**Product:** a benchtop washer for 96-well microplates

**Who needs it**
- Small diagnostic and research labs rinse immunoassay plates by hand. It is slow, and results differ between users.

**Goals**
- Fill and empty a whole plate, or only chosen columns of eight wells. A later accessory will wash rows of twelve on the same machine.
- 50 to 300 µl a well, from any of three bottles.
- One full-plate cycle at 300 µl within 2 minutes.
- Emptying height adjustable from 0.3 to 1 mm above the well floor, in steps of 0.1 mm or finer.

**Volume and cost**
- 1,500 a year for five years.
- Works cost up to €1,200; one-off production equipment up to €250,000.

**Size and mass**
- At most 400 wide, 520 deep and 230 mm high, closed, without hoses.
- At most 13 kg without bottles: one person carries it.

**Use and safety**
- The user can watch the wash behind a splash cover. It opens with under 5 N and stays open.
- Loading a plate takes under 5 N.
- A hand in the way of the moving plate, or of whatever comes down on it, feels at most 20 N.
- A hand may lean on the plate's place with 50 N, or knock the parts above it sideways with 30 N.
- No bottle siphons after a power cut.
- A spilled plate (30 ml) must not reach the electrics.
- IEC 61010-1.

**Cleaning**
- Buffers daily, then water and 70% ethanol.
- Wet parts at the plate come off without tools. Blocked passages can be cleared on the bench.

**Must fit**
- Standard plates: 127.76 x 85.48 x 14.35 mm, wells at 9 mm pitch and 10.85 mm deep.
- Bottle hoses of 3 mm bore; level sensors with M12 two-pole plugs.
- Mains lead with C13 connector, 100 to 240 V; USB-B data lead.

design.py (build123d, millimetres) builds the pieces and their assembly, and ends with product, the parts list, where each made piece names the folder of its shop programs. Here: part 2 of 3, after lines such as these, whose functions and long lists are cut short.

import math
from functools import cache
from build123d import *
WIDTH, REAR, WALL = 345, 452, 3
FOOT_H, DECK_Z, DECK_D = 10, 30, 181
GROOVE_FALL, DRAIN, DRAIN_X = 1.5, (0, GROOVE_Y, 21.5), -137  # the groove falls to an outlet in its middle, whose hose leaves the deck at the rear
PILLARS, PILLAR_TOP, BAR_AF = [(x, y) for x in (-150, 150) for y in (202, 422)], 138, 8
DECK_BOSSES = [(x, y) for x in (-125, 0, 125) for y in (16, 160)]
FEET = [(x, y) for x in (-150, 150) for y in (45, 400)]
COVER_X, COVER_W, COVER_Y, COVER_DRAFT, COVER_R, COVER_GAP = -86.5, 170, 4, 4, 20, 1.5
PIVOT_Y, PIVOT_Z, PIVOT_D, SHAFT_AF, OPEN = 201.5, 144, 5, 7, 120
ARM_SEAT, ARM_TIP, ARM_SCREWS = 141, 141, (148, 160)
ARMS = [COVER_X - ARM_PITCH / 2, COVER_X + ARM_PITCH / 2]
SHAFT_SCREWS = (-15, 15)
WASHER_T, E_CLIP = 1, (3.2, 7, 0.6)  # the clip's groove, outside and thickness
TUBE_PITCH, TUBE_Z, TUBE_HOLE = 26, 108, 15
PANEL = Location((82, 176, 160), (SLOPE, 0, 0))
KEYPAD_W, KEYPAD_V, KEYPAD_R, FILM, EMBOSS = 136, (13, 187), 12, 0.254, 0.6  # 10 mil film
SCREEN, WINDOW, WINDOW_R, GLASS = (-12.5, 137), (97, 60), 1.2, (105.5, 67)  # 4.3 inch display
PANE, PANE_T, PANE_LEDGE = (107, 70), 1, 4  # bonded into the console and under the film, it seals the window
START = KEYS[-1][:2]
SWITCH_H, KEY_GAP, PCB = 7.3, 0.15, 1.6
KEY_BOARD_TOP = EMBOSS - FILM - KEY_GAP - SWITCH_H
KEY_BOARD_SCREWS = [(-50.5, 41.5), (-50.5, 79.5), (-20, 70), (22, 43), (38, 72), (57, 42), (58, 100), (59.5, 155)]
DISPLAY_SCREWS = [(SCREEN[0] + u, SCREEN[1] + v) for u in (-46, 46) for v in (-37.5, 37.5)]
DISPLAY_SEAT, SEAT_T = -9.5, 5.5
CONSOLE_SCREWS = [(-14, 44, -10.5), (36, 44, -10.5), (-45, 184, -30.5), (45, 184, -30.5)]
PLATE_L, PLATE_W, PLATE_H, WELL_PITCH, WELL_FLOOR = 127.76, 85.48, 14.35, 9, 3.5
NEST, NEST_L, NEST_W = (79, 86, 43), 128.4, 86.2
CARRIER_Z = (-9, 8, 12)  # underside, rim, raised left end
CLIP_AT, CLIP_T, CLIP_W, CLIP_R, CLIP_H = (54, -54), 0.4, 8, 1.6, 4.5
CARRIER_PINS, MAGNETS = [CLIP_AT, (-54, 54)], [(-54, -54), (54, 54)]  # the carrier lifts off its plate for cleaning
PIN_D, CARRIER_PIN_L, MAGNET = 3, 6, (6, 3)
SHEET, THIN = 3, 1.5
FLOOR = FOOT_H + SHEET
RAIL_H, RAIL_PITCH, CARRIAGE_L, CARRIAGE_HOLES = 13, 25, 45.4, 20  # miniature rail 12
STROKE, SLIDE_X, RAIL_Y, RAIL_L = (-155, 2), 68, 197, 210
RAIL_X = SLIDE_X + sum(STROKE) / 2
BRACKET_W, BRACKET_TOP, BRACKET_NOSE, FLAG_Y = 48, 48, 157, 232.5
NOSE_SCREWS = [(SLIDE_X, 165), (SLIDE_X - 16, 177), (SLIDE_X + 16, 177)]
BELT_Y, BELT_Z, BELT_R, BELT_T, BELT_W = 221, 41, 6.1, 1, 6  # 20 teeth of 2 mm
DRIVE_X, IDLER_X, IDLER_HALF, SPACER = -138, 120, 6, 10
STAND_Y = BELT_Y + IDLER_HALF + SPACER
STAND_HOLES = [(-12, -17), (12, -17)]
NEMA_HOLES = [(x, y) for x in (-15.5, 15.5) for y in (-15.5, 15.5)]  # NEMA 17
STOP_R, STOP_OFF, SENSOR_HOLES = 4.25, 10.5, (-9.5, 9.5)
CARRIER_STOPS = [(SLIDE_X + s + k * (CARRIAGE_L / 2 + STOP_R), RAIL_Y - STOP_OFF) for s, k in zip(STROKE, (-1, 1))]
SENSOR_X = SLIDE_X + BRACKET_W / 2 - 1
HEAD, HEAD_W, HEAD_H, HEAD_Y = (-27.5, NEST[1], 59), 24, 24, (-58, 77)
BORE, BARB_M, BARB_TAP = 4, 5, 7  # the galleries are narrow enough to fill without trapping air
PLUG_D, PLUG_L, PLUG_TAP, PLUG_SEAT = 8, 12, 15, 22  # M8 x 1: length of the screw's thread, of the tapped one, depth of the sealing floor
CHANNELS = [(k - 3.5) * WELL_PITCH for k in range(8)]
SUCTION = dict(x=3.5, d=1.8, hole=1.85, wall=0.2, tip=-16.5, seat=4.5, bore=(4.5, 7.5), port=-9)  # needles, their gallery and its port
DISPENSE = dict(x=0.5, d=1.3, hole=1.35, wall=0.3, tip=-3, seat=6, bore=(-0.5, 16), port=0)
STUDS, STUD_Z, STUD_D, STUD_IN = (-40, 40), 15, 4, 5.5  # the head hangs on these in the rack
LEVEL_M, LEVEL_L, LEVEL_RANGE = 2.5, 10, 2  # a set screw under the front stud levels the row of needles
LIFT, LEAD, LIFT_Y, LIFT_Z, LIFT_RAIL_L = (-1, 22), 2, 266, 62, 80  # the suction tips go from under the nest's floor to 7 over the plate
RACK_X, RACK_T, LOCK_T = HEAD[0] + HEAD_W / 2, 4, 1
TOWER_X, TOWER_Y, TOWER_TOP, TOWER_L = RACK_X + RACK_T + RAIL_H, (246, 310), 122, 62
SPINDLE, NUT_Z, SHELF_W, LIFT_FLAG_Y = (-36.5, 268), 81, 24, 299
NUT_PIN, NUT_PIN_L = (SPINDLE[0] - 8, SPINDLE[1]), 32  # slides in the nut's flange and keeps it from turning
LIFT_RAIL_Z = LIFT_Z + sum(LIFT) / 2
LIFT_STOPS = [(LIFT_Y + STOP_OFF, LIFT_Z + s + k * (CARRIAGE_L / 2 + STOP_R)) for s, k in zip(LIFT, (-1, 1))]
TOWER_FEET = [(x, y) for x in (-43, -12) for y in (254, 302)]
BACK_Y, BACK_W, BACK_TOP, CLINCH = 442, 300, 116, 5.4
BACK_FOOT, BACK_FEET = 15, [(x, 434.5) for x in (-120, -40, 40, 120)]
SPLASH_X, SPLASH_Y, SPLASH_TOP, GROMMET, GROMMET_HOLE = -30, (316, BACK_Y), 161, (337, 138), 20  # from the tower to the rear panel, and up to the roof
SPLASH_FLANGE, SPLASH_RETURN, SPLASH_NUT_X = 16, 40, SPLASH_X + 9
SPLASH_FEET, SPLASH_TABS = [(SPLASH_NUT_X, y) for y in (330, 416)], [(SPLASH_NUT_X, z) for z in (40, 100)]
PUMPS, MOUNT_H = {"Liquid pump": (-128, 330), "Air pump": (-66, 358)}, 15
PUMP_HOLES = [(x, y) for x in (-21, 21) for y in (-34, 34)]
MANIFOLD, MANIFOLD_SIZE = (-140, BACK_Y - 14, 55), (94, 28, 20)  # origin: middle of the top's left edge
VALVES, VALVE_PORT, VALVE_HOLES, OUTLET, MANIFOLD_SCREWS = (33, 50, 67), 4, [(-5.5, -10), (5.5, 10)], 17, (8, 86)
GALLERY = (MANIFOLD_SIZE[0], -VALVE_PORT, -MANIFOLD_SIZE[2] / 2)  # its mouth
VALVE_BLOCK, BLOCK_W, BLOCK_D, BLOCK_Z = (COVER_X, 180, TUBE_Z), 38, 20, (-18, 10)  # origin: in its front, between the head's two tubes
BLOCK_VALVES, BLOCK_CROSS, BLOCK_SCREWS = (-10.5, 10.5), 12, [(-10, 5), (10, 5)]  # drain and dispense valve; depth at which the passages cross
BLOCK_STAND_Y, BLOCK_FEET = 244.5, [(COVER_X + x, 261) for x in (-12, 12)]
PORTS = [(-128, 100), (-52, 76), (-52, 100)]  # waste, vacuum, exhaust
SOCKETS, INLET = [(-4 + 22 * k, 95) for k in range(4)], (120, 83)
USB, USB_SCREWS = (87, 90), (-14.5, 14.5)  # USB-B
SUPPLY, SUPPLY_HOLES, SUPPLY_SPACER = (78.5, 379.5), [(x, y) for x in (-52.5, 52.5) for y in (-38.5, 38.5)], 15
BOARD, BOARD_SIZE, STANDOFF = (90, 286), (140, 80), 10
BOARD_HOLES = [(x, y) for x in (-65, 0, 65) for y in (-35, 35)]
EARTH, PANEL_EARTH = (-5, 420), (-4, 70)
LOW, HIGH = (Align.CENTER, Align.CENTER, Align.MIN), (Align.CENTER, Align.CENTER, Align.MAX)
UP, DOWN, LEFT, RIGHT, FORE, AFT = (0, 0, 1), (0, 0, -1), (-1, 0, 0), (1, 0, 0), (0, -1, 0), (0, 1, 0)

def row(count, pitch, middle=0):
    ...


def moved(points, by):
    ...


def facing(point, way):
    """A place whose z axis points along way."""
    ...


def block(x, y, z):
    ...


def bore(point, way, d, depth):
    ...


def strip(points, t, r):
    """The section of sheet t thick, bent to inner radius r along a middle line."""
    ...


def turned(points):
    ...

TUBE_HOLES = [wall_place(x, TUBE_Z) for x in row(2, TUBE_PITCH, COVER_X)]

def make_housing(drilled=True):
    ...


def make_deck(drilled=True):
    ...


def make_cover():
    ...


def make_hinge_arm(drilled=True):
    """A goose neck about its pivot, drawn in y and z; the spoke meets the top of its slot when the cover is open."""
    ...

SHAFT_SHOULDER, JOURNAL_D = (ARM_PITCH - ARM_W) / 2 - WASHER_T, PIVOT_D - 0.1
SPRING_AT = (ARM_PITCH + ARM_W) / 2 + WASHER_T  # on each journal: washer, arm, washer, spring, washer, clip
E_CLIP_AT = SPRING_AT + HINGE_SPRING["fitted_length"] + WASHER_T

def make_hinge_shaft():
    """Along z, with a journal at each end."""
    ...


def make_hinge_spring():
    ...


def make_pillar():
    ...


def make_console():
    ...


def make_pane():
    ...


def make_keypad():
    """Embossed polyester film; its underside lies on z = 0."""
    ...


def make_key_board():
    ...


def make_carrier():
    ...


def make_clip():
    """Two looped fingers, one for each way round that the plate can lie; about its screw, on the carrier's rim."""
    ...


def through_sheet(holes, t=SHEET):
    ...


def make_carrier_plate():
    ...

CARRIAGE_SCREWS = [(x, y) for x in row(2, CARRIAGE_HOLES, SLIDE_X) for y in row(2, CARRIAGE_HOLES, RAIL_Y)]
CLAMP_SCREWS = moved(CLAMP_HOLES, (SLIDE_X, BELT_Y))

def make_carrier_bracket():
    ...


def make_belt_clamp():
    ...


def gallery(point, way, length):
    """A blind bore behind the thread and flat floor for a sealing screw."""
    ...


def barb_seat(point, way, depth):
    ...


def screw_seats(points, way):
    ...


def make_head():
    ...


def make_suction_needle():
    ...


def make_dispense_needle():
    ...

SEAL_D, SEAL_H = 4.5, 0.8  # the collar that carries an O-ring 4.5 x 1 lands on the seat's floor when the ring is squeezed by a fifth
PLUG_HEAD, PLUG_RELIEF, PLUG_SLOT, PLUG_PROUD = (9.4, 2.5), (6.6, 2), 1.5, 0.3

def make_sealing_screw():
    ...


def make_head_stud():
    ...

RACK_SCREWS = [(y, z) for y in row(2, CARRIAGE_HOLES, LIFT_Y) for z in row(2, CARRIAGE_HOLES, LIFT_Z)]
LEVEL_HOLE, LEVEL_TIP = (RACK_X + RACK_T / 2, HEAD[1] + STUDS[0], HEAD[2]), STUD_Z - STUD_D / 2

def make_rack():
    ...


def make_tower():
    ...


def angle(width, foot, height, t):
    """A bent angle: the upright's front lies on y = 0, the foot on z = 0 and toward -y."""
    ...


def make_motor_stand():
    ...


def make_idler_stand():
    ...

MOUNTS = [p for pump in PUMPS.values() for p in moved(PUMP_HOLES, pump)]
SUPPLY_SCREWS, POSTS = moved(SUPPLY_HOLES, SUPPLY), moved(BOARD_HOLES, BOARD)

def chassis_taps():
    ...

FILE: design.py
def make_chassis():
    with BuildPart() as chassis:
        with BuildSketch(Plane.XY.offset(FOOT_H)):
            with Locations((0, 5)):
                RectangleRounded(WIDTH - 10, BACK_Y + THIN - 5, 7, align=(Align.CENTER, Align.MIN))
            for points, d in ((PILLARS + BACK_FEET + SPLASH_FEET + MOUNTS, 4.5), (DECK_BOSSES, 4), (SUPPLY_SCREWS + TOWER_FEET + BLOCK_FEET + moved(STAND_HOLES, (DRIVE_X, STAND_Y)), 3.4)):
                with Locations(*points):
                    Circle(d / 2, mode=Mode.SUBTRACT)
            with Locations(*moved(STAND_HOLES, (IDLER_X, STAND_Y))):  # the idler slides to tighten the belt
                SlotOverall(9.4, 3.4, mode=Mode.SUBTRACT)
            with Locations(*[(x, BOARD[1]) for x in row(10, 12, BOARD[0])], *[(x, y) for middle, y in PUMPS.values() for x in row(3, 12, middle)], (SPLASH_X - 6, PUMPS["Air pump"][1])):
                SlotOverall(44, 4, 90, mode=Mode.SUBTRACT)  # air in, leaks out
            with Locations(*[(x, BACK_Y - BACK_FOOT - 5) for x in row(2, 54, MANIFOLD[0] + MANIFOLD_SIZE[0] / 2)], (COVER_X, RAIL_Y + 14)):
                SlotOverall(44, 4, mode=Mode.SUBTRACT)  # under the valves
        extrude(amount=SHEET)
        add(through_sheet(chassis_taps()), mode=Mode.SUBTRACT)
    return chassis.part


def make_rear_panel():
    mx, _, mz = MANIFOLD
    mz -= MANIFOLD_SIZE[2] / 2
    with BuildPart() as panel:
        add(Pos(0, BACK_Y, FLOOR) * angle(BACK_W, BACK_FOOT, BACK_TOP - FLOOR, THIN))
        with BuildSketch(Plane.XZ.offset(-BACK_Y)):
            for points, d in ((PORTS, 8.4), (SOCKETS, 12.2), ([(mx + x, mz) for x in VALVES], 10), ([PANEL_EARTH], 4.3), (SPLASH_TABS, 4.5),
                              ([(mx + x, mz) for x in MANIFOLD_SCREWS] + [(USB[0], USB[1] + z) for z in USB_SCREWS], 3.4)):
                with Locations(*points):
                    Circle(d / 2)
            with Locations(INLET):
                RectangleRounded(27.5, 47.5, 1)
            with Locations(USB):
                RectangleRounded(12, 13, 1)
            with Locations(*[(x, 48) for x in row(7, 9, 70)], *[(x, 88) for x in row(5, 9, -90)]):
                SlotOverall(34, 3, 90)
        extrude(amount=-THIN, mode=Mode.SUBTRACT)
        add([bore((*p, FLOOR), UP, CLINCH, THIN) for p in BACK_FEET], mode=Mode.SUBTRACT)
    return panel.part


def make_splash_wall():
    t, (a, b), low = THIN, SPLASH_Y, FLOOR + 2 * THIN
    foot = (a + 5, b - BACK_FOOT - 1)
    with BuildPart() as wall:
        with BuildSketch(Plane((SPLASH_X, 0, low))) as plan:
            Polygon((SPLASH_RETURN, a), (SPLASH_RETURN, a + t), (0, a + t), (0, b - t), (SPLASH_FLANGE, b - t), (SPLASH_FLANGE, b), (-t, b), (-t, a), align=None)
            fillet(plan.vertices().group_by(Axis.X)[1], t)
            fillet(plan.vertices().group_by(Axis.X)[0], 2 * t)
        extrude(amount=SPLASH_TOP - low)
        add(Location((SPLASH_X, sum(foot) / 2, FLOOR), (0, 0, 90)) * angle(foot[1] - foot[0], SPLASH_FLANGE, SPLASH_FLANGE, t))
        add([bore((SPLASH_X, *GROMMET), LEFT, GROMMET_HOLE, t), *[bore((*p, FLOOR), UP, CLINCH, t) for p in SPLASH_FEET]], mode=Mode.SUBTRACT)
        add([bore((u, b, z), FORE, CLINCH, t) for u, z in SPLASH_TABS], mode=Mode.SUBTRACT)
    return wall.part


def make_manifold():
    """Three inlets, each through its valve into one gallery."""
    length, depth, height = MANIFOLD_SIZE
    z = -height / 2
    with BuildPart() as manifold:
        add(block((0, length), (-depth / 2, depth / 2), (-height, 0)))
        add([*gallery(GALLERY, LEFT, length - OUTLET), *barb_seat((OUTLET, -VALVE_PORT, 0), DOWN, -z)], mode=Mode.SUBTRACT)
        for x in VALVES:
            add(barb_seat((x, depth / 2, z), FORE, depth / 2 - VALVE_PORT), mode=Mode.SUBTRACT)
            add([bore((x, y, 0), DOWN, 2.5, -z) for y in (-VALVE_PORT, VALVE_PORT)], mode=Mode.SUBTRACT)
            add(screw_seats([(*p, 0) for p in moved(VALVE_HOLES, (x, 0))], DOWN), mode=Mode.SUBTRACT)
        add(screw_seats([(x, depth / 2, z) for x in MANIFOLD_SCREWS], FORE), mode=Mode.SUBTRACT)
    return manifold.part


BLOCK_PORTS = {  # mouth, way in, depth
    "suction": ((-TUBE_PITCH / 2, 0, 0), AFT, BLOCK_CROSS + 1), "dispense": ((TUBE_PITCH / 2, 0, 0), AFT, BLOCK_CROSS + 1),
    "drain": ((-BLOCK_W / 2, BLOCK_CROSS, -2 * VALVE_PORT), RIGHT, BLOCK_W / 2 + BLOCK_VALVES[0]),
    "pressure": ((BLOCK_W / 2, BLOCK_CROSS, -2 * VALVE_PORT), LEFT, BLOCK_W / 2 - BLOCK_VALVES[1]),
    "waste": ((BLOCK_VALVES[0], BLOCK_CROSS, BLOCK_Z[1]), DOWN, BLOCK_Z[1])}
BLOCK_VALVE_PORTS = [(x, BLOCK_D, z) for x in BLOCK_VALVES for z in (0, -2 * VALVE_PORT)]
BLOCK_VALVE_SCREWS = [(x + u, BLOCK_D, -VALVE_PORT - v) for x in BLOCK_VALVES for u, v in VALVE_HOLES]


def make_valve_block():
    """One valve lets the pump's liquid to the head. The head's suction passes straight to waste, and the other valve joins the deck's drain to it."""
    with BuildPart() as body:
        add(block((-BLOCK_W / 2, BLOCK_W / 2), (0, BLOCK_D), BLOCK_Z))
        for port in BLOCK_PORTS.values():
            add(barb_seat(*port), mode=Mode.SUBTRACT)
        add([bore(p, FORE, 2.5, BLOCK_D / 2) for p in BLOCK_VALVE_PORTS], mode=Mode.SUBTRACT)
        add(screw_seats(BLOCK_VALVE_SCREWS, FORE) + screw_seats([(*p, BLOCK_Z[0]) for p in BLOCK_SCREWS], UP), mode=Mode.SUBTRACT)
    return body.part


def block_stand_taps():
    return [((*p, FLOOR), UP, 3) for p in BLOCK_FEET]


def make_block_stand():
    t, top = SHEET, TUBE_Z + BLOCK_Z[0]
    with BuildPart() as stand:
        with BuildSketch(Plane.YZ.offset(COVER_X)):
            add(strip([(VALVE_BLOCK[1], top - t / 2), (BLOCK_STAND_Y, top - t / 2), (BLOCK_STAND_Y, FLOOR + t / 2), (BLOCK_STAND_Y + 24, FLOOR + t / 2)], t, t))
        extrude(amount=BLOCK_W / 2, both=True)
        add([bore((*p, top), DOWN, 3.4, t) for p in moved(BLOCK_SCREWS, VALVE_BLOCK)] + through_sheet(block_stand_taps()), mode=Mode.SUBTRACT)
    return stand.part


def make_main_board():
    with BuildPart() as board:
        with BuildSketch():
            RectangleRounded(*BOARD_SIZE, 2)
            with Locations(*BOARD_HOLES):
                Circle(1.6, mode=Mode.SUBTRACT)
        extrude(amount=PCB)
    return board.part


# ---------------------------------------------------------------- bought parts

HEADS = {"ISO4762": (1.5, 1, 1), "ISO7045": (2, -0.3, 0.78), "TAPPING": (1.9, 0, 0.8)}  # head: diameter per d, added to it, height per d


@cache
def make_screw(name):
    kind, size = name.split()
    d, length = map(float, size.lstrip("M").split("x"))
    with BuildPart() as screw:
        Cylinder(d / 2, length, align=HIGH)
        if kind == "ISO10642":
            Cone(d / 2, 1.12 * d, 0.62 * d, align=HIGH)
        else:
            per, plus, high = HEADS[kind]
            Cylinder((per * d + plus) / 2, high * d, align=LOW)
            chamfer(screw.edges().group_by(Axis.Z)[-1], d * (0.1 if kind == "ISO4762" else 0.3))
        with BuildSketch(screw.faces().sort_by(Axis.Z)[-1]):
            if kind in ("ISO4762", "ISO10642"):
                RegularPolygon(0.36 * d, 6, major_radius=False)
            else:
                Rectangle(d, d / 4)
                Rectangle(d / 4, d)
        extrude(amount=-0.45 * d, mode=Mode.SUBTRACT)
    return screw.part


def make_ring(outside, inside, height):
    return turned([(inside / 2, 0), (outside / 2, 0), (outside / 2, height), (inside / 2, height)])


def make_insert():
    return turned([(2, -8), (2.5, -8), (2.5, 0), (2, 0)])


def make_clinch_nut():
    return turned([(2, -0.9), (CLINCH / 2, -0.9), (CLINCH / 2, 0), (3.95, 0), (3.95, 2), (2, 2)])


def make_nut(flats, d, height):
    with BuildPart() as nut:
        with BuildSketch():
            RegularPolygon(flats / 2, 6, major_radius=False)
            Circle(d / 2, mode=Mode.SUBTRACT)
        extrude(amount=height)
    return nut.part


def make_standoff():
    with BuildPart() as standoff:
        add([make_nut(5.5, 3, STANDOFF), bore((0, 0, 3), DOWN, 3, 9)])
    return standoff.part


def make_foot():
    return turned([(1.65, 0), (7.5, 0), (6.4, -9), (5.5, -FOOT_H), (3.4, -FOOT_H), (3.4, -2.8), (1.65, -2.8)])


def make_mount_stud():
    return turned([(0, -10), (2, -10), (2, 0), (7.2, 0), (7.2, 1.5), (0, 1.5)])


def make_mount():
    return turned([(0, 1.5), (7.5, 1.5), (7.5, MOUNT_H - 1.5), (3.1, MOUNT_H - 1.5), (3.1, MOUNT_H - 5), (0, MOUNT_H - 5)])


def make_mount_bush():
    return turned([(r, MOUNT_H - z) for r, z in ((0, 5), (3.1, 5), (3.1, 1.5), (7.2, 1.5), (7.2, 0), (2, 0), (2, 4), (0, 4))])


def make_grommet(outside, hole, inside, panel):
    return turned([(d / 2, z) for d, z in ((inside, -2), (outside, -2), (outside, 0), (hole, 0), (hole, panel), (hole + 1.5, panel), (hole - 1, panel + 2), (inside, panel + 2))])


def make_pin(d, length):
    return turned([(0, 0), (d / 2 - 0.2, 0), (d / 2, 0.2), (d / 2, length - 0.2), (d / 2 - 0.2, length), (0, length)])


def make_e_clip():
    groove, outside, t = E_CLIP
    with BuildPart() as clip:
        add(make_ring(outside, groove, t))
        add(block((0, outside), (-1.4, 1.4), (0, t)), mode=Mode.SUBTRACT)
    return clip.part


def make_tie_mount():
    with BuildPart() as mount:
        Box(19, 19, 1.5, align=LOW)
        Box(7, 7, 4.5, align=LOW)
        add(block((-2, 2), (-5, 5), (1.5, 3.2)), mode=Mode.SUBTRACT)
    return mount.part


BARB_L = 9


def barb_points(z, way=1):
    """For hose of 3 mm bore."""
    return [(r, z + way * h) for r, h in ((1.5, 0), (1.5, BARB_L - 4), (1.85, BARB_L - 4), (1.35, BARB_L))]


def make_barb():
    with BuildPart() as barb:
        add(turned([(1, -4.5), (BARB_M / 2, -4.5), (BARB_M / 2, 0), *barb_points(3), (1, 3 + BARB_L)]))
        add(make_nut(7, 2, 3))
    return barb.part


ELBOW_BARB = facing((3.5, 0, 4), RIGHT)


def make_elbow():
    with BuildPart() as elbow:
        Box(7, 7, 7.5, align=LOW)
        add([bore((0, 0, 0), DOWN, BARB_M, 4.5), ELBOW_BARB * turned([(0, 0), *barb_points(0), (0, BARB_L)])])
        add([bore((0, 0, 5.5), DOWN, 2.4, 10), bore((0, 0, 4), RIGHT, 2, 15)], mode=Mode.SUBTRACT)
    return elbow.part


def make_union():
    with BuildPart() as union:
        add(turned([(1, -10 - BARB_L), *barb_points(-10, -1)[::-1], (4, -10), (4, 0), (9, 0), (9, 2), (8, 3), *barb_points(3), (1, 3 + BARB_L)]))
    return union.part


def make_rail(length, holes):
    with BuildPart() as rail:
        Box(length, 12, 8, align=LOW)
        with Locations((0, -6, 5), (0, 6, 5)):
            Box(length, 2, 1.6, mode=Mode.SUBTRACT)
        with Locations(*[(x, 0, 8) for x in row(holes, RAIL_PITCH)]):
            CounterBoreHole(1.75, 3, 4.5)
    return rail.part


def make_carriage():
    with BuildPart() as carriage:
        add(block((-CARRIAGE_L / 2, CARRIAGE_L / 2), (-13.5, 13.5), (3, RAIL_H)))
        Box(CARRIAGE_L, 12.1, 8.05, align=LOW, mode=Mode.SUBTRACT)
        with Locations((0, -5.6, 5), (0, 5.6, 5)):  # the rows of balls
            Box(CARRIAGE_L, 1.1, 1.5)
        with Locations((0, 0, RAIL_H)), GridLocations(CARRIAGE_HOLES, CARRIAGE_HOLES, 2, 2):
            Hole(1.5, 3.5)
    return carriage.part


def make_stepper(shaft):
    with BuildPart() as motor:
        Box(42.3, 42.3, 34, align=HIGH)
        chamfer(motor.edges().filter_by(Axis.Z), 4.5)
        Cylinder(11, 2, align=LOW)
        add([bore((0, 0, 2), DOWN, shaft + 0.1, 30), *[bore((*p, 0), DOWN, 3, 4.5) for p in NEMA_HOLES]], mode=Mode.SUBTRACT)
    return motor.part


def make_motor_shaft():
    with BuildPart() as shaft:
        add(bore((0, 0, -27.9), UP, 5, 51.9))
        add(block((SHAFT_FLAT, 3), (-3, 3), (9, 25)), mode=Mode.SUBTRACT)
    return shaft.part


def make_lead_screw():
    return turned([(0, -27.9), (4, -27.9), (4, 99.2), (3.2, 100), (0, 100)])


def make_lead_nut():
    with BuildPart() as nut:
        add(turned([(4, 1.5), (5.1, 1.5), (5.1, 0), (11, 0), (11, -3.5), (5.1, -3.5), (5.1, -13.5), (4, -13.5)]))
        with PolarLocations(8, 4):
            Hole(1.75)
    return nut.part


def wheel_points(hub, inside):
    """A flanged wheel for the belt, about the middle of its face; teeth are left off."""
    return [(inside, -hub), (8, -hub), (8, -3.5), (BELT_R, -3.5), (BELT_R, 3.5), (8, 3.5), (8, 4.5), (inside, 4.5)]


SET_SCREW_Z, SHAFT_FLAT = -8, 2  # the first set screw bears on the flat


def make_pulley():
    with BuildPart() as pulley:
        add(turned(wheel_points(11.5, 2.5)))
        add([bore((0, 0, SET_SCREW_Z), way, 3, 9) for way in (RIGHT, AFT)], mode=Mode.SUBTRACT)
    return pulley.part


def make_set_screw(d, length):
    return turned([(0, 0), (d / 2, 0), (d / 2, length), (d / 4, length), (d / 4, length - 2), (0, length - 2)])


def make_idler():
    return turned(wheel_points(4.5, 4.05))


def make_idler_sleeve():
    """The inner rings of its bearings."""
    return turned([(2.55, -IDLER_HALF), (5, -IDLER_HALF), (5, -4.8), (4, -4.8), (4, 4.8), (5, 4.8), (5, IDLER_HALF), (2.55, IDLER_HALF)])


def make_belt():
    with BuildPart() as belt:  # teeth left off
        with BuildSketch(Plane.XZ):
            SlotCenterToCenter(IDLER_X - DRIVE_X, 2 * (BELT_R + BELT_T))
            SlotCenterToCenter(IDLER_X - DRIVE_X, 2 * BELT_R, mode=Mode.SUBTRACT)
        extrude(amount=BELT_W / 2, both=True)
    return belt.part


def make_light_barrier():
    with BuildPart() as sensor:
        Box(24, 7, 3, align=LOW)
        Box(13, 7, 12, align=LOW)
        add([block((-2.5, 2.5), (-5, 5), (4, 13)), *[bore((x, 0, 0), UP, 3.2, 3) for x in SENSOR_HOLES]], mode=Mode.SUBTRACT)
    return sensor.part


PUMP_SIZES = {"Liquid pump": (30, 36), "Air pump": (32, 54)}  # motor's diameter, height of the pump head
PUMP_PORTS, PUMP_FOOT = [(-8, 30), (8, 30)], 2


def make_pump(name):
    d, height = PUMP_SIZES[name]
    with BuildPart() as pump:
        with BuildSketch():
            RectangleRounded(52, 82, 5)
            with Locations(*PUMP_HOLES):
                Circle(2.2, mode=Mode.SUBTRACT)
        extrude(amount=PUMP_FOOT)
        add([block((-16, 16), (8, 41), (0, height)), bore((0, 8, d / 2 + 3), FORE, d, 54)])
        with Locations(*[(*p, height) for p in PUMP_PORTS]):
            add(turned([(1, 0), *barb_points(0), (1, BARB_L)]))
    return pump.part


def make_valve():
    with BuildPart() as valve:
        Box(16, 26, 7, align=LOW)
        add([block((-8, 8), (-6.5, 6.5), (7, 16)), bore((0, 0, 16), UP, 13, 22)])
        add([bore((*p, 0), UP, 3.2, 7) for p in VALVE_HOLES] + [bore((0, y, 0), UP, 2, 4) for y in (-VALVE_PORT, VALVE_PORT)], mode=Mode.SUBTRACT)
    return valve.part


TERMINALS = dict(zip(("+24V", "+24V2", "GND", "GND2", "PE", "N", "L"), row(7, 9.5, 12)))


def make_supply():
    with BuildPart() as supply:
        add([block((-47.5, 64.5), (-48.5, 48.5), (0, 30)), block((-64.5, 0), (-48.5, 48.5), (0, 4)), block((-62.5, 0), (-22, 46), (0, 17))])
        with Locations(*[(-55, y, 17) for y in row(8, 9.5, 12)]):
            Box(15, 1.5, 8, align=LOW)
        add(block((-64.5, -47.5), (-22, 46), (25, 26)))  # its clip-on terminal cover
        with Locations((8.5, 0, 30)), GridLocations(10, 1, 10, 1):
            Box(4, 80, 2, mode=Mode.SUBTRACT)
        add([bore((*p, 0), UP, 3, 3) for p in SUPPLY_HOLES], mode=Mode.SUBTRACT)
    return supply.part


INLET_TABS, ROCKER_Y = {"L": (-4, 17.5), "N": (4, 17.5), "PE": (0, -11.5)}, 14
# The inlet's switch: for each pole a sprung plunger in the rocker rides on a see-saw blade, and snaps it over past the fulcrum
ROCKER_Z, ROCKER_TILT, ROCKER_HEEL, TRUNNION_D, TRUNNION_SPAN = 2, 9, Vector(8.2, 0, -3), 2.4, 15
SWITCH_WELL, POLE_WALL, SWITCH_PLAY = (19.2, 13, 16), 1.2, 0.1
POLES = row(2, (SWITCH_WELL[1] + POLE_WALL) / 2)
STEM_D, STEM_L, LOBE_R, LOBE_AT, PLUNGER_D, PLUNGER_LIFT = 4.2, 10, 3.2, 7.2, 2.5, 0.5
ROCKER_SPRING = dict(wire=0.3, outer=2.4, active_coils=7, free_length=7.5, fitted_length=6, rate=1.27)
FULCRUM, FULCRUM_T, POST_H = 12, 1.2, 4  # its edge lies so far behind the rocker's axis; it and the fixed contact are brass, drawn as part of the inlet
BLADE, BLADE_RIB, BLADE_TILT, HORN_W, HORN_H = (17.5, 5.6, 0.6), (1, 0.25), 12, 1.8, 6
CONTACT_X, CONTACT_D, CONTACT_H = 7.5, 2, 0.4
TIPPED, TOGGLED = math.radians(BLADE_TILT), math.radians(BLADE_TILT + ROCKER_TILT)
NOSE = (FULCRUM * math.cos(TIPPED) - BLADE[2] - PLUNGER_D / 2) / math.cos(TOGGLED)  # from the rocker's axis to the centre of a plunger's nose
BLADE_SEATS = [Pos(0, ROCKER_Y + y, ROCKER_Z - FULCRUM) for y in POLES]


def make_inlet():
    """Mains inlet C14 with fuse drawer and switch."""
    with BuildPart() as inlet:  # its fuse and the links from inlet to switch are not drawn
        for size, depth in (((31, 51.5, 2), 3), ((27.1, 47.1, 2.3), -24)):
            with BuildSketch():
                RectangleRounded(*size)
            extrude(amount=depth)
        with BuildSketch(Plane.XY.offset(3)):
            Polygon((-12.3, -21.8), (12.3, -21.8), (12.3, -10.2), (7.3, -5.2), (-7.3, -5.2), (-12.3, -10.2), align=None)
        extrude(amount=-16.5, mode=Mode.SUBTRACT)
        with Locations((-7, -15.5, -14), (7, -15.5, -14), (0, -11.5, -14)):
            Box(2, 4, 15.5, align=LOW)
        with Locations(*[(*p, -24) for p in INLET_TABS.values()]):
            Box(0.8, 4.8, 8, align=HIGH)
        add(block((-12, 12), (-3.5, 4), (2.5, 3)), mode=Mode.SUBTRACT)
        with Locations((0, ROCKER_Y, 3)):
            Box(*SWITCH_WELL, align=HIGH, mode=Mode.SUBTRACT)
        with Locations((0, ROCKER_Y, ROCKER_Z)):
            Cylinder((TRUNNION_D + SWITCH_PLAY) / 2, TRUNNION_SPAN + 2 * SWITCH_PLAY, rotation=(90, 0, 0), mode=Mode.SUBTRACT)
        with Locations((0, ROCKER_Y, ROCKER_Z + ROCKER_HEEL.rotate(Axis.Y, ROCKER_TILT).Z)):
            Box(SWITCH_WELL[0], POLE_WALL, SWITCH_WELL[2], align=HIGH)  # parts the poles, and stops the rocker both ways
        for seat in BLADE_SEATS:
            with BuildSketch(Plane(seat * Rot(90, 0, 0))):
                Polygon((0, 0), (-FULCRUM_T / 2, -FULCRUM_T / 2), (-FULCRUM_T / 2, -POST_H), (0, -POST_H), align=None)
                mirror(about=Plane.YZ)
            extrude(amount=BLADE[1] / 2, both=True)
            with Locations(*[seat * Rot(0, k * BLADE_TILT, 0) * Pos(k * CONTACT_X, 0, z) for k, z in ((-1, -CONTACT_H), (1, 0))]):
                Cylinder(CONTACT_D / 2, POST_H, align=HIGH)  # the fixed contact, and the open blade's rest
        with BuildSketch(Plane.XZ):
            for k in (-1, 1):
                Polygon(*[(k * x, z) for x, z in ((13.25, -1.6), (14.5, -1.6), (13.25, -8.5))][::k], align=None)
        extrude(amount=4, both=True)
    return inlet.part


def make_rocker():
    with BuildPart() as rocker:
        with BuildSketch(Plane.XZ):
            Polygon((-8.8, 3.2), (0, 1.8), (8.8, 3.2), *[(k * ROCKER_HEEL.X, ROCKER_HEEL.Z) for k in (1, -1)], align=None)
        extrude(amount=6.3, both=True)
        Cylinder(TRUNNION_D / 2, TRUNNION_SPAN, rotation=(90, 0, 0))
        with Locations(*[(0, y) for y in POLES]):
            Cylinder(STEM_D / 2, STEM_L, align=HIGH)
            with Locations((0, 0, -LOBE_AT)):
                Cylinder(LOBE_R, HORN_W, rotation=(90, 0, 0))
            Cylinder((PLUNGER_D + SWITCH_PLAY) / 2, STEM_L, align=HIGH, mode=Mode.SUBTRACT)
        split(bisect_by=Plane.XY.offset(-STEM_L))
    return rocker.part


def make_rocker_spring():
    return make_ring(ROCKER_SPRING["outer"], ROCKER_SPRING["outer"] - 2 * ROCKER_SPRING["wire"], ROCKER_SPRING["fitted_length"])


def make_rocker_plunger():
    """Its origin is the centre of its nose."""
    with BuildPart() as plunger:
        Cylinder(PLUNGER_D / 2, NOSE - ROCKER_SPRING["fitted_length"], align=LOW)
        Sphere(PLUNGER_D / 2)
    return plunger.part


def make_contact_blade():
    """Its origin lies on the fulcrum. The rocker's lobe lies between its two horns, and so opens even a contact that sticks."""
    horn = LOBE_R + LOBE_AT * math.sin(TOGGLED) - FULCRUM * math.sin(TIPPED)
    with BuildPart() as blade:
        Box(*BLADE, align=LOW)
        with BuildSketch(Plane.XZ):  # two coined ribs seat it on the fulcrum's edge
            Polygon((0, 0), (BLADE_RIB[0] / 2, -BLADE_RIB[1]), (BLADE_RIB[0], 0), (0, BLADE_RIB[1]), align=None)
            mirror(about=Plane.YZ)
        extrude(amount=BLADE[1] / 2, both=True)
        with GridLocations(2 * horn + BLADE[2], 1, 2, 1):
            Box(BLADE[2], HORN_W, HORN_H, align=LOW)
        with Locations((-CONTACT_X, 0)):
            Cylinder(CONTACT_D / 2, CONTACT_H, align=HIGH)
    return blade.part


SOCKET_L = 12


def make_socket():
    with BuildPart() as socket:
        add(turned([(0, -6.5), (6, -6.5), (6, -2), (7.5, -2), (7.5, 0), (6, 0), (6, SOCKET_L), (4.2, SOCKET_L), (4.2, 1), (0, 1)]))
        with PolarLocations(2.5, 2):
            Cylinder(0.5, 16)
        add(block((-0.6, 0.6), (3.2, 5), (1, SOCKET_L)))  # key
    return socket.part


def make_usb_socket():
    """USB-B, moulded on its lead; z = 0 lies against the panel."""
    with BuildPart() as socket:
        with BuildSketch():
            SlotOverall(38, 10)
        extrude(amount=-7)
        Box(18, 15, 26, align=HIGH)
        with BuildSketch():
            Polygon((-4.2, -3.9), (4.2, -3.9), (4.2, 2.4), (2.7, 3.9), (-2.7, 3.9), (-4.2, 2.4), align=None)
            Rectangle(5.6, 3.2, mode=Mode.SUBTRACT)
        extrude(amount=-9, mode=Mode.SUBTRACT)
        add([bore((x, 0, 0), DOWN, 3, 7) for x in USB_SCREWS], mode=Mode.SUBTRACT)
    return socket.part


def make_display():
    """A colour display on its own controller board; z = 0 is the board's face, which lies on the bosses."""
    with BuildPart() as display:
        Box(GLASS[0], 82, PCB, align=HIGH)
        Box(*GLASS, -DISPLAY_SEAT - WALL - 0.3, align=LOW)
        add(block((-6, 6), (-28, -23), (-PCB - 6, 0)))
        add([bore((u - SCREEN[0], v - SCREEN[1], 0), DOWN, 2.5, PCB) for u, v in DISPLAY_SCREWS], mode=Mode.SUBTRACT)
    return display.part


def make_switch():
    with BuildPart() as switch:
        Box(6, 6, 3.5, align=LOW)
        add(bore((0, 0, 1), UP, 3.6, 3), mode=Mode.SUBTRACT)
    return switch.part


def make_plunger():
    return turned([(0, 1.3), (1.75, 1.3), (1.75, SWITCH_H), (0, SWITCH_H)])


def make_microplate():
    with BuildPart() as plate:
        for size, height in (((PLATE_L, PLATE_W, 3.2), 2.41), ((124, 81.7, 2), PLATE_H)):
            with BuildSketch():
                RectangleRounded(*size)
            extrude(amount=height)
        Box(120, 78, WELL_FLOOR - 1, align=LOW, mode=Mode.SUBTRACT)
        with Locations((0, 0, PLATE_H)), GridLocations(WELL_PITCH, WELL_PITCH, 12, 8):
            Hole(3.45, PLATE_H - WELL_FLOOR)
    return plate.part


# ---------------------------------------------------------------- places

AT_HEAD, AT_NEST, AT_MANIFOLD, AT_BLOCK = Pos(HEAD), Pos(NEST), Pos(MANIFOLD), Pos(VALVE_BLOCK)
AT_SUPPLY = Pos(*SUPPLY, FLOOR + SUPPLY_SPACER)
AT_USB = Plane((USB[0], BACK_Y, USB[1]), x_dir=UP, z_dir=AFT).location
AT_VALVES = [AT_MANIFOLD * Pos(x, 0) for x in VALVES] + [AT_BLOCK * Plane((x, BLOCK_D, -VALVE_PORT), x_dir=RIGHT, z_dir=AFT).location for x in BLOCK_VALVES]

JOURNALS = [Plane((COVER_X, PIVOT_Y, PIVOT_Z), x_dir=DOWN, z_dir=way).location for way in (LEFT, RIGHT)]
AT_DRIVE = Plane((DRIVE_X, STAND_Y + SHEET, BELT_Z), x_dir=UP, z_dir=FORE).location
AT_PULLEY = Plane((DRIVE_X, BELT_Y, BELT_Z), x_dir=UP, z_dir=FORE).location
AT_IDLER = facing((IDLER_X, BELT_Y, BELT_Z), FORE)
AT_SPINDLE = Location((*SPINDLE, TOWER_TOP), (180, 0, 0))
AT_INLET = Plane((INLET[0], BACK_Y + THIN, INLET[1]), x_dir=LEFT, z_dir=AFT).location
AT_ROCKER = AT_INLET * Location((0, ROCKER_Y, ROCKER_Z), (0, -ROCKER_TILT, 0))
AT_STEMS, AT_BLADES = [AT_ROCKER * Pos(0, y) for y in POLES], [AT_INLET * seat * Rot(0, BLADE_TILT, 0) for seat in BLADE_SEATS]
AT_START = PANEL * Pos(*START, KEY_BOARD_TOP)
AT_PUMPS = {name: Location((*p, FLOOR + MOUNT_H), (0, 0, turn)) for (name, p), turn in zip(PUMPS.items(), (0, 180))}
BARRIERS = [Location((SENSOR_X, FLAG_Y, FLOOR), (0, 0, 90)), Location((RACK_X + RACK_T / 2, LIFT_FLAG_Y, TOWER_TOP - SHEET), (180, 0, 0))]
REAR_UNIONS = [facing((x, BACK_Y + THIN, z), AFT) for x, z in PORTS]
REAR_SOCKETS = [Plane((x, BACK_Y, z), x_dir=RIGHT, z_dir=AFT).location for x, z in SOCKETS]
HEAD_BARBS = [AT_HEAD * facing((-HEAD_W / 2, line["port"], line["bore"][1]), LEFT) for line in (SUCTION, DISPENSE)]
MANIFOLD_BARBS = [AT_MANIFOLD * facing((x, MANIFOLD_SIZE[1] / 2, -MANIFOLD_SIZE[2] / 2), AFT) for x in VALVES] + [AT_MANIFOLD * Pos(OUTLET, -VALVE_PORT)]
BLOCK_FITTINGS = [AT_BLOCK * Plane(mouth, x_dir=UP if way == AFT else AFT, z_dir=-Vector(way)).location for mouth, way, _ in BLOCK_PORTS.values()]
BARBS = HEAD_BARBS + MANIFOLD_BARBS + BLOCK_FITTINGS[:3]
ELBOWS = BLOCK_FITTINGS[3:] + [Plane(DRAIN, x_dir=LEFT, z_dir=DOWN).location]
PLUG_SEATS = [AT_HEAD * facing((line["bore"][0], HEAD_Y[0], line["bore"][1]), FORE) for line in (SUCTION, DISPENSE)] + [AT_MANIFOLD * facing(GALLERY, RIGHT)]
TIES = [Plane(at, x_dir=DOWN, z_dir=RIGHT).location for at in (  # the bundle runs along x
    (SPLASH_X, GROMMET[0], GROMMET[1] - 40), (TOWER_X + SHEET, TOWER_Y[0] + 10, 85), (TOWER_X + SHEET, TOWER_Y[1] - 12, 70))]
TIES += [AT_SUPPLY * Plane(at, x_dir=along, z_dir=way).location for at, along, way in (
    ((54, -38, 30), AFT, UP), ((8.5, -10, 30), LEFT, UP), ((-37, 20, 30), LEFT, UP), ((20, -48.5, 19), LEFT, FORE))]
EARTHS = [(Pos(*EARTH, FLOOR), SHEET), (facing((PANEL_EARTH[0], BACK_Y, PANEL_EARTH[1]), FORE), THIN)]  # the inner face, and the sheet behind it
PLATE_Z = NEST[2] + CARRIER_Z[0]
FLIP = Rot(180, 0, 0)


def above(points, z):
    return [Pos(*p, z) for p in points]


def below(points, z):
    return [Pos(*p, z) * FLIP for p in points]


SCREWS = {  # those of both drives and of the pumps go in with thread locker
    "Earth stud": ("ISO7045 M4x10", [place * Pos(0, 0, -t) * FLIP for place, t in EARTHS]),
    "Foot screw": ("ISO7045 M3x6", below(FEET, FOOT_H - 2.8)),
    "Rail screw": ("ISO4762 M3x8", above([(x, RAIL_Y) for x in row(8, RAIL_PITCH, RAIL_X)], FLOOR + 3.5)
                   + [facing((TOWER_X - 3.5, LIFT_Y, z), LEFT) for z in row(3, RAIL_PITCH, LIFT_RAIL_Z)]),
    "Stop screw": ("ISO4762 M5x6", above(CARRIER_STOPS, FLOOR) + [facing((TOWER_X, *p), LEFT) for p in LIFT_STOPS]),
    "Barrier screw": ("ISO7045 M3x6", [place * Pos(x, 0, 3) for place in BARRIERS for x in SENSOR_HOLES]),
    "Motor screw": ("ISO4762 M3x6", [place * Pos(*p, SHEET) for place in (AT_DRIVE, AT_SPINDLE) for p in NEMA_HOLES]),
    "Stand screw": ("ISO7045 M3x6", below(moved(STAND_HOLES, (DRIVE_X, STAND_Y)) + moved(STAND_HOLES, (IDLER_X, STAND_Y)) + TOWER_FEET + BLOCK_FEET, FOOT_H)),
    "Idler screw": ("ISO4762 M5x30", [AT_IDLER * Pos(0, 0, IDLER_HALF)]),  # clamps the inner rings and the spacer to the stand
    "Bracket screw": ("ISO4762 M3x25", above(CARRIAGE_SCREWS, BRACKET_TOP)),
    "Clamp screw": ("ISO7045 M3x8", above(CLAMP_SCREWS, BRACKET_TOP + THIN)),
    "Nose screw": ("ISO10642 M3x14", above(NOSE_SCREWS, BRACKET_TOP)),
    "Clip screw": ("TAPPING 2.9x6.5", above(moved([CLIP_AT], NEST), NEST[2] + CARRIER_Z[1] + CLIP_T)),
    "Rack screw": ("ISO4762 M3x8", [facing((RACK_X - LOCK_T, *p), LEFT) for p in RACK_SCREWS]),
    "Supply screw": ("ISO7045 M3x20", below(SUPPLY_SCREWS, FOOT_H)),  # its maker allows 2 mm inside the case
    "Board screw": ("ISO7045 M3x6", above(POSTS, FLOOR + STANDOFF + PCB)),
    "Pump screw": ("ISO7045 M4x5", above(MOUNTS, FLOOR + MOUNT_H + PUMP_FOOT)),  # ends 1 short of the floor of the mount's hole
    "Panel screw": ("ISO7045 M4x8", below(BACK_FEET + SPLASH_FEET, FOOT_H) + [facing((x, BACK_Y + THIN, z), AFT) for x, z in SPLASH_TABS]),
    "USB screw": ("ISO7045 M3x6", [AT_USB * Pos(x, 0, THIN) for x in USB_SCREWS]),
    "Manifold screw": ("ISO7045 M3x8", [AT_MANIFOLD * facing((x, MANIFOLD_SIZE[1] / 2 + THIN, -MANIFOLD_SIZE[2] / 2), AFT) for x in MANIFOLD_SCREWS]),
    "Valve screw": ("ISO4762 M3x14", [place * Pos(*p, 7) for place in AT_VALVES for p in VALVE_HOLES]),
    "Block screw": ("ISO7045 M3x10", below(moved(BLOCK_SCREWS, VALVE_BLOCK), TUBE_Z + BLOCK_Z[0] - SHEET)),
    "Deck screw": ("TAPPING 3.5x13", below(DECK_BOSSES, FOOT_H)),
    "Pillar screw": ("ISO7045 M4x10", below(PILLARS, FOOT_H)),
    "Shaft screw": ("TAPPING 2.9x13", below([(COVER_X + x, PIVOT_Y) for x in SHAFT_SCREWS], PIVOT_Z - SHAFT_AF / 2)),
    "Arm screw": ("TAPPING 2.9x9.5", below([(x + 1.5, y) for x in ARMS for y in ARM_SCREWS], ARM_SEAT - WALL - 0.15)),
    "Console screw": ("TAPPING 2.9x13", [PANEL * Pos(u, v, z - SEAT_T) * FLIP for u, v, z in CONSOLE_SCREWS]),
    "Key board screw": ("TAPPING 2.2x6.5", [PANEL * p for p in below(KEY_BOARD_SCREWS, KEY_BOARD_TOP - PCB)]),
    "Display screw": ("TAPPING 2.2x6.5", [PANEL * p for p in below(DISPLAY_SCREWS, DISPLAY_SEAT - PCB)]),
}


def screws(name):
    kind, places = SCREWS[name]
    return copies(make_screw(kind), places)


def copies(piece, places):
    return [place * piece for place in places]


if __name__ == "__main__":
    carriage, on_tower = make_carriage(), lambda z: Plane((TOWER_X, LIFT_Y, z), x_dir=UP, z_dir=LEFT).location
    assembly = Compound(children=[
        make_chassis(),  # Chassis-1
        make_deck(),  # Deck-1
        make_housing(),  # Housing-1
        make_cover(),  # Cover-1
        *copies(make_hinge_arm(), [Pos(x, PIVOT_Y, PIVOT_Z) for x in ARMS]),  # Hinge arm
        Plane((COVER_X, PIVOT_Y, PIVOT_Z), x_dir=AFT, z_dir=RIGHT).location * make_hinge_shaft(),  # Hinge shaft-1
        *copies(make_ring(10, 5.3, WASHER_T), [p * Pos(0, 0, z) for z in (SHAFT_SHOULDER, SPRING_AT - WASHER_T, E_CLIP_AT - WASHER_T) for p in JOURNALS]),  # Hinge washer
        *copies(make_hinge_spring(), [p * Pos(0, 0, SPRING_AT) for p in JOURNALS]),  # Hinge spring
        *copies(make_e_clip(), [p * Pos(0, 0, E_CLIP_AT) for p in JOURNALS]),  # E-clip
        *copies(make_pillar(), above(PILLARS, FLOOR)),  # Pillar
        *copies(make_insert(), below(PILLARS, PILLAR_TOP)),  # Insert
        *copies(make_clinch_nut(), above(BACK_FEET + SPLASH_FEET, FLOOR + THIN) + [facing((x, BACK_Y - THIN, z), FORE) for x, z in SPLASH_TABS]),  # Clinch nut
        *copies(make_foot(), above(FEET, FOOT_H)),  # Foot
        PANEL * make_console(),  # Console-1
        PANEL * Pos(0, 0, -FILM) * make_keypad(),  # Keypad-1
        PANEL * Pos(*SCREEN, -FILM - PANE_T) * make_pane(),  # Pane-1
        PANEL * Pos(0, 0, KEY_BOARD_TOP - PCB) * make_key_board(),  # Key board-1
        AT_START * make_switch(),  # Start switch-1
        AT_START * make_plunger(),  # Start plunger-1
        PANEL * Pos(*SCREEN, DISPLAY_SEAT) * make_display(),  # Display-1
        AT_NEST * make_carrier(),  # Carrier-1
        AT_NEST * Pos(*CLIP_AT, CARRIER_Z[1]) * make_clip(),  # Clip-1
        AT_NEST * Pos(0, (NEST_W - PLATE_W) / 2) * make_microplate(),  # Microplate-1
        Pos(*NEST[:2], PLATE_Z) * make_carrier_plate(),  # Carrier plate-1
        *copies(make_pin(PIN_D, CARRIER_PIN_L), above(moved(CARRIER_PINS, NEST), PLATE_Z)),  # Carrier pin
        *copies(make_pin(*MAGNET), above(moved(MAGNETS, NEST), PLATE_Z + SHEET)),  # Magnet
        make_carrier_bracket(),  # Carrier bracket-1
        Pos(SLIDE_X, BELT_Y, BRACKET_TOP) * make_belt_clamp(),  # Belt clamp-1
        Pos(RAIL_X, RAIL_Y, FLOOR) * make_rail(RAIL_L, 8),  # Carrier rail-1
        Pos(SLIDE_X, RAIL_Y, FLOOR) * carriage,  # Carrier carriage-1
        Pos(DRIVE_X, STAND_Y, FLOOR) * make_motor_stand(),  # Motor stand-1
        Pos(IDLER_X, STAND_Y, FLOOR) * make_idler_stand(),  # Idler stand-1
        AT_DRIVE * make_stepper(5),  # Carrier motor-1
        AT_DRIVE * make_motor_shaft(),  # Motor shaft-1
        AT_PULLEY * make_pulley(),  # Pulley-1
        *copies(make_set_screw(3, 5), [AT_PULLEY * facing((SHAFT_FLAT, 0, SET_SCREW_Z), RIGHT), AT_PULLEY * facing((0, 2.5, SET_SCREW_Z), AFT)]),  # Set screw
        AT_IDLER * make_idler(),  # Idler-1
        AT_IDLER * make_idler_sleeve(),  # Idler sleeve-1
        facing((IDLER_X, STAND_Y, BELT_Z), FORE) * make_ring(10, 5.3, SPACER),  # Spacer-1
        Pos((DRIVE_X + IDLER_X) / 2, BELT_Y, BELT_Z) * make_belt(),  # Belt-1
        *copies(make_light_barrier(), BARRIERS),  # Light barrier
        make_tower(),  # Tower-1
        on_tower(LIFT_RAIL_Z) * make_rail(LIFT_RAIL_L, 3),  # Lift rail-1
        on_tower(LIFT_Z) * carriage,  # Lift carriage-1
        AT_SPINDLE * make_stepper(8),  # Lift motor-1
        AT_SPINDLE * make_lead_screw(),  # Lead screw-1
        Pos(*SPINDLE, NUT_Z) * make_lead_nut(),  # Lead nut-1
        make_rack(),  # Rack-1
        Pos(*NUT_PIN, NUT_Z + RACK_T - NUT_PIN_L) * make_pin(PIN_D, NUT_PIN_L),  # Guide pin-1
        Pos(LEVEL_HOLE) * Pos(0, 0, LEVEL_TIP) * FLIP * make_set_screw(LEVEL_M, LEVEL_L),  # Levelling screw-1
        AT_HEAD * make_head(),  # Head-1
        *copies(make_suction_needle(), [AT_HEAD * Pos(SUCTION["x"], y, SUCTION["tip"]) for y in CHANNELS]),  # Suction needle
        *copies(make_dispense_needle(), [AT_HEAD * Pos(DISPENSE["x"], y, DISPENSE["tip"]) for y in CHANNELS]),  # Dispense needle
        *copies(make_head_stud(), [AT_HEAD * facing((HEAD_W / 2, y, STUD_Z), RIGHT) for y in STUDS]),  # Head stud
        *copies(make_sealing_screw(), [p * Pos(0, 0, PLUG_PROUD) for p in PLUG_SEATS]),  # Sealing screw
        *copies(Torus(2.75, 0.5), [p * Pos(0, 0, SEAL_H / 2 - PLUG_SEAT) for p in PLUG_SEATS]),  # O-ring
        *copies(make_barb(), BARBS),  # Barb
        *copies(make_elbow(), ELBOWS),  # Elbow
        *copies(make_union(), REAR_UNIONS),  # Union
        *copies(make_nut(13, 8, 4), [p * Pos(0, 0, -THIN - 4) for p in REAR_UNIONS]),  # Union nut
        *copies(make_grommet(18, TUBE_HOLE, 11, WALL), [p * FLIP for p in TUBE_HOLES]),  # Tube grommet
        AT_BLOCK * make_valve_block(),  # Valve block-1
        make_block_stand(),  # Block stand-1
        make_rear_panel(),  # Rear panel-1
        make_splash_wall(),  # Splash wall-1
        facing((SPLASH_X, *GROMMET), LEFT) * make_grommet(25, GROMMET_HOLE, 15, THIN),  # Grommet-1
        *copies(make_tie_mount(), TIES),  # Tie mount
        AT_MANIFOLD * make_manifold(),  # Manifold-1
        *copies(make_valve(), AT_VALVES),  # Valve
        AT_PUMPS["Liquid pump"] * make_pump("Liquid pump"),  # Liquid pump-1
        AT_PUMPS["Air pump"] * make_pump("Air pump"),  # Air pump-1
        *copies(make_mount_stud(), above(MOUNTS, FLOOR)),  # Mount stud
        *copies(make_mount(), above(MOUNTS, FLOOR)),  # Pump mount
        *copies(make_mount_bush(), above(MOUNTS, FLOOR)),  # Mount bush
        AT_SUPPLY * make_supply(),  # Power supply-1
        *copies(make_ring(6, 3.2, SUPPLY_SPACER), above(SUPPLY_SCREWS, FLOOR)),  # Supply spacer
        AT_INLET * make_inlet(),  # Mains inlet-1
        AT_ROCKER * make_rocker(),  # Rocker-1
        *copies(make_rocker_spring(), [p * FLIP for p in AT_STEMS]),  # Rocker spring
        *copies(make_rocker_plunger(), [p * Pos(0, 0, -NOSE) for p in AT_STEMS]),  # Rocker plunger
        *copies(make_contact_blade(), AT_BLADES),  # Contact blade
        *copies(make_socket(), REAR_SOCKETS),  # Sensor socket
        AT_USB * make_usb_socket(),  # USB socket-1
        *copies(make_nut(14, 12, 2), [p * Pos(0, 0, THIN) for p in REAR_SOCKETS]),  # Socket nut
        Pos(*BOARD, FLOOR + STANDOFF) * make_main_board(),  # Main board-1
        *copies(make_standoff(), above(POSTS, FLOOR)),  # Standoff
        *copies(make_nut(7, 4, 3.2), [place * Pos(0, 0, 1.6) for place, _ in EARTHS]),  # Earth nut
        *copies(make_ring(9, 4.3, 1.6), [place for place, _ in EARTHS]),  # Earth washer
        *copies(make_ring(5.6, 3.1, LOCK_T), [facing((RACK_X, *p), LEFT) for p in RACK_SCREWS]),  # Lock washer
        *copies(make_nut(8, 5, 2.5), below(CARRIER_STOPS, FOOT_H) + [facing((TOWER_X + SHEET, *p), RIGHT) for p in LIFT_STOPS]
                + [facing((IDLER_X, STAND_Y + SHEET, BELT_Z), AFT)]),  # Lock nut
        *copies(make_nut(7, 4, 5), below(MOUNTS, FOOT_H)),  # Mount nut
        *screws("Earth stud"),  # Earth stud
        *screws("Foot screw"),  # Foot screw
        *screws("Rail screw"),  # Rail screw
        *screws("Stop screw"),  # Stop screw
        *screws("Barrier screw"),  # Barrier screw
        *screws("Motor screw"),  # Motor screw
        *screws("Stand screw"),  # Stand screw
        *screws("Idler screw"),  # Idler screw
        *screws("Bracket screw"),  # Bracket screw
        *screws("Clamp screw"),  # Clamp screw
        *screws("Nose screw"),  # Nose screw
        *screws("Clip screw"),  # Clip screw
        *screws("Rack screw"),  # Rack screw
        *screws("Supply screw"),  # Supply screw
        *screws("Board screw"),  # Board screw
        *screws("Pump screw"),  # Pump screw
        *screws("Panel screw"),  # Panel screw
        *screws("Manifold screw"),  # Manifold screw
        *screws("Valve screw"),  # Valve screw
        *screws("Block screw"),  # Block screw
        *screws("USB screw"),  # USB screw
        *screws("Deck screw"),  # Deck screw
        *screws("Pillar screw"),  # Pillar screw
        *screws("Shaft screw"),  # Shaft screw
        *screws("Arm screw"),  # Arm screw
        *screws("Console screw"),  # Console screw
        *screws("Key board screw"),  # Key board screw
        *screws("Display screw"),  # Display screw
    ])

    def made(material, finish, **more):
        return {"material": material, "finish": finish, **more}

    def bought(name, material, finish, grams, threads=(), **more):
        return {"bought": name, "material": material, "finish": finish, "grams": grams, "threads": list(threads), **more}

    def thread(d, start, way, length, male=False, pitch=None):
        pitch = pitch or {2.5: 0.45, 3: 0.5, 4: 0.7, 5: 0.8, 8: 1.25}[d]
        return {"male": male, "d": d, "pitch": pitch, "from": list(start), "to": list(Vector(start) + Vector(way) * length)}

    def some(name, first, last=None):
        return [f"{name}-{k}" for k in (range(first, last + 1) if last else range(1, first + 1))]

    def put(names, way=UP, travel=30, **more):
        return {"put": [names] if isinstance(names, str) else names, "from": list(way), "travel": travel, **more}

    def spot(place, *point):
        return list((place * Pos(*point)).position)

    WHITE, STEEL = "#f1f5f8 plastic", ("steel DC01", "zinc steel")
    NORMAL, INWARD = list(Plane(PANEL).z_dir), list(-Plane(PANEL).z_dir)
    RAILS = [f"profile rail and carriage miniature 12, long, {length} long, 3.72 kN" for length in (RAIL_L, LIFT_RAIL_L)]
    MOTOR, SPINDLE_MOTOR = "hybrid stepper motor 42 mm with D shaft 5, 0.26 N m, 1.3 A, 8 W", "hybrid stepper motor 42 mm with lead screw Tr8 x 2, 0.26 N m, 1.3 A, 8 W"
    PULLEY, IDLER = "toothed belt pulley GT2, 20 teeth, 6 mm belt, bore 5", "idler pulley GT2 on ball bearings, 20 teeth, 6 mm belt, bore 5"
    MAINS = ("IEC appliance inlet with switch and fuse, C14, 10 A, snap-in, 1.5 mm, fuse T 3.15 A, "
             "each pole with compression spring {wire} x {outer}, free length {free_length}, {active_coils} active coils, {rate} N/mm".format(**ROCKER_SPRING))
    TACT = "tact switch 6 x 6 x 7.3, 2.6 N"
    BUFFER = "rubber buffer mount 15 x 15 M4, stud 10 mm and tapped hole"
    carriage_threads = [thread(3, (x, y, RAIL_H), DOWN, 3.5) for x in row(2, CARRIAGE_HOLES) for y in row(2, CARRIAGE_HOLES)]
    motor_threads = [thread(3, (*p, 0), DOWN, 4.5) for p in NEMA_HOLES]
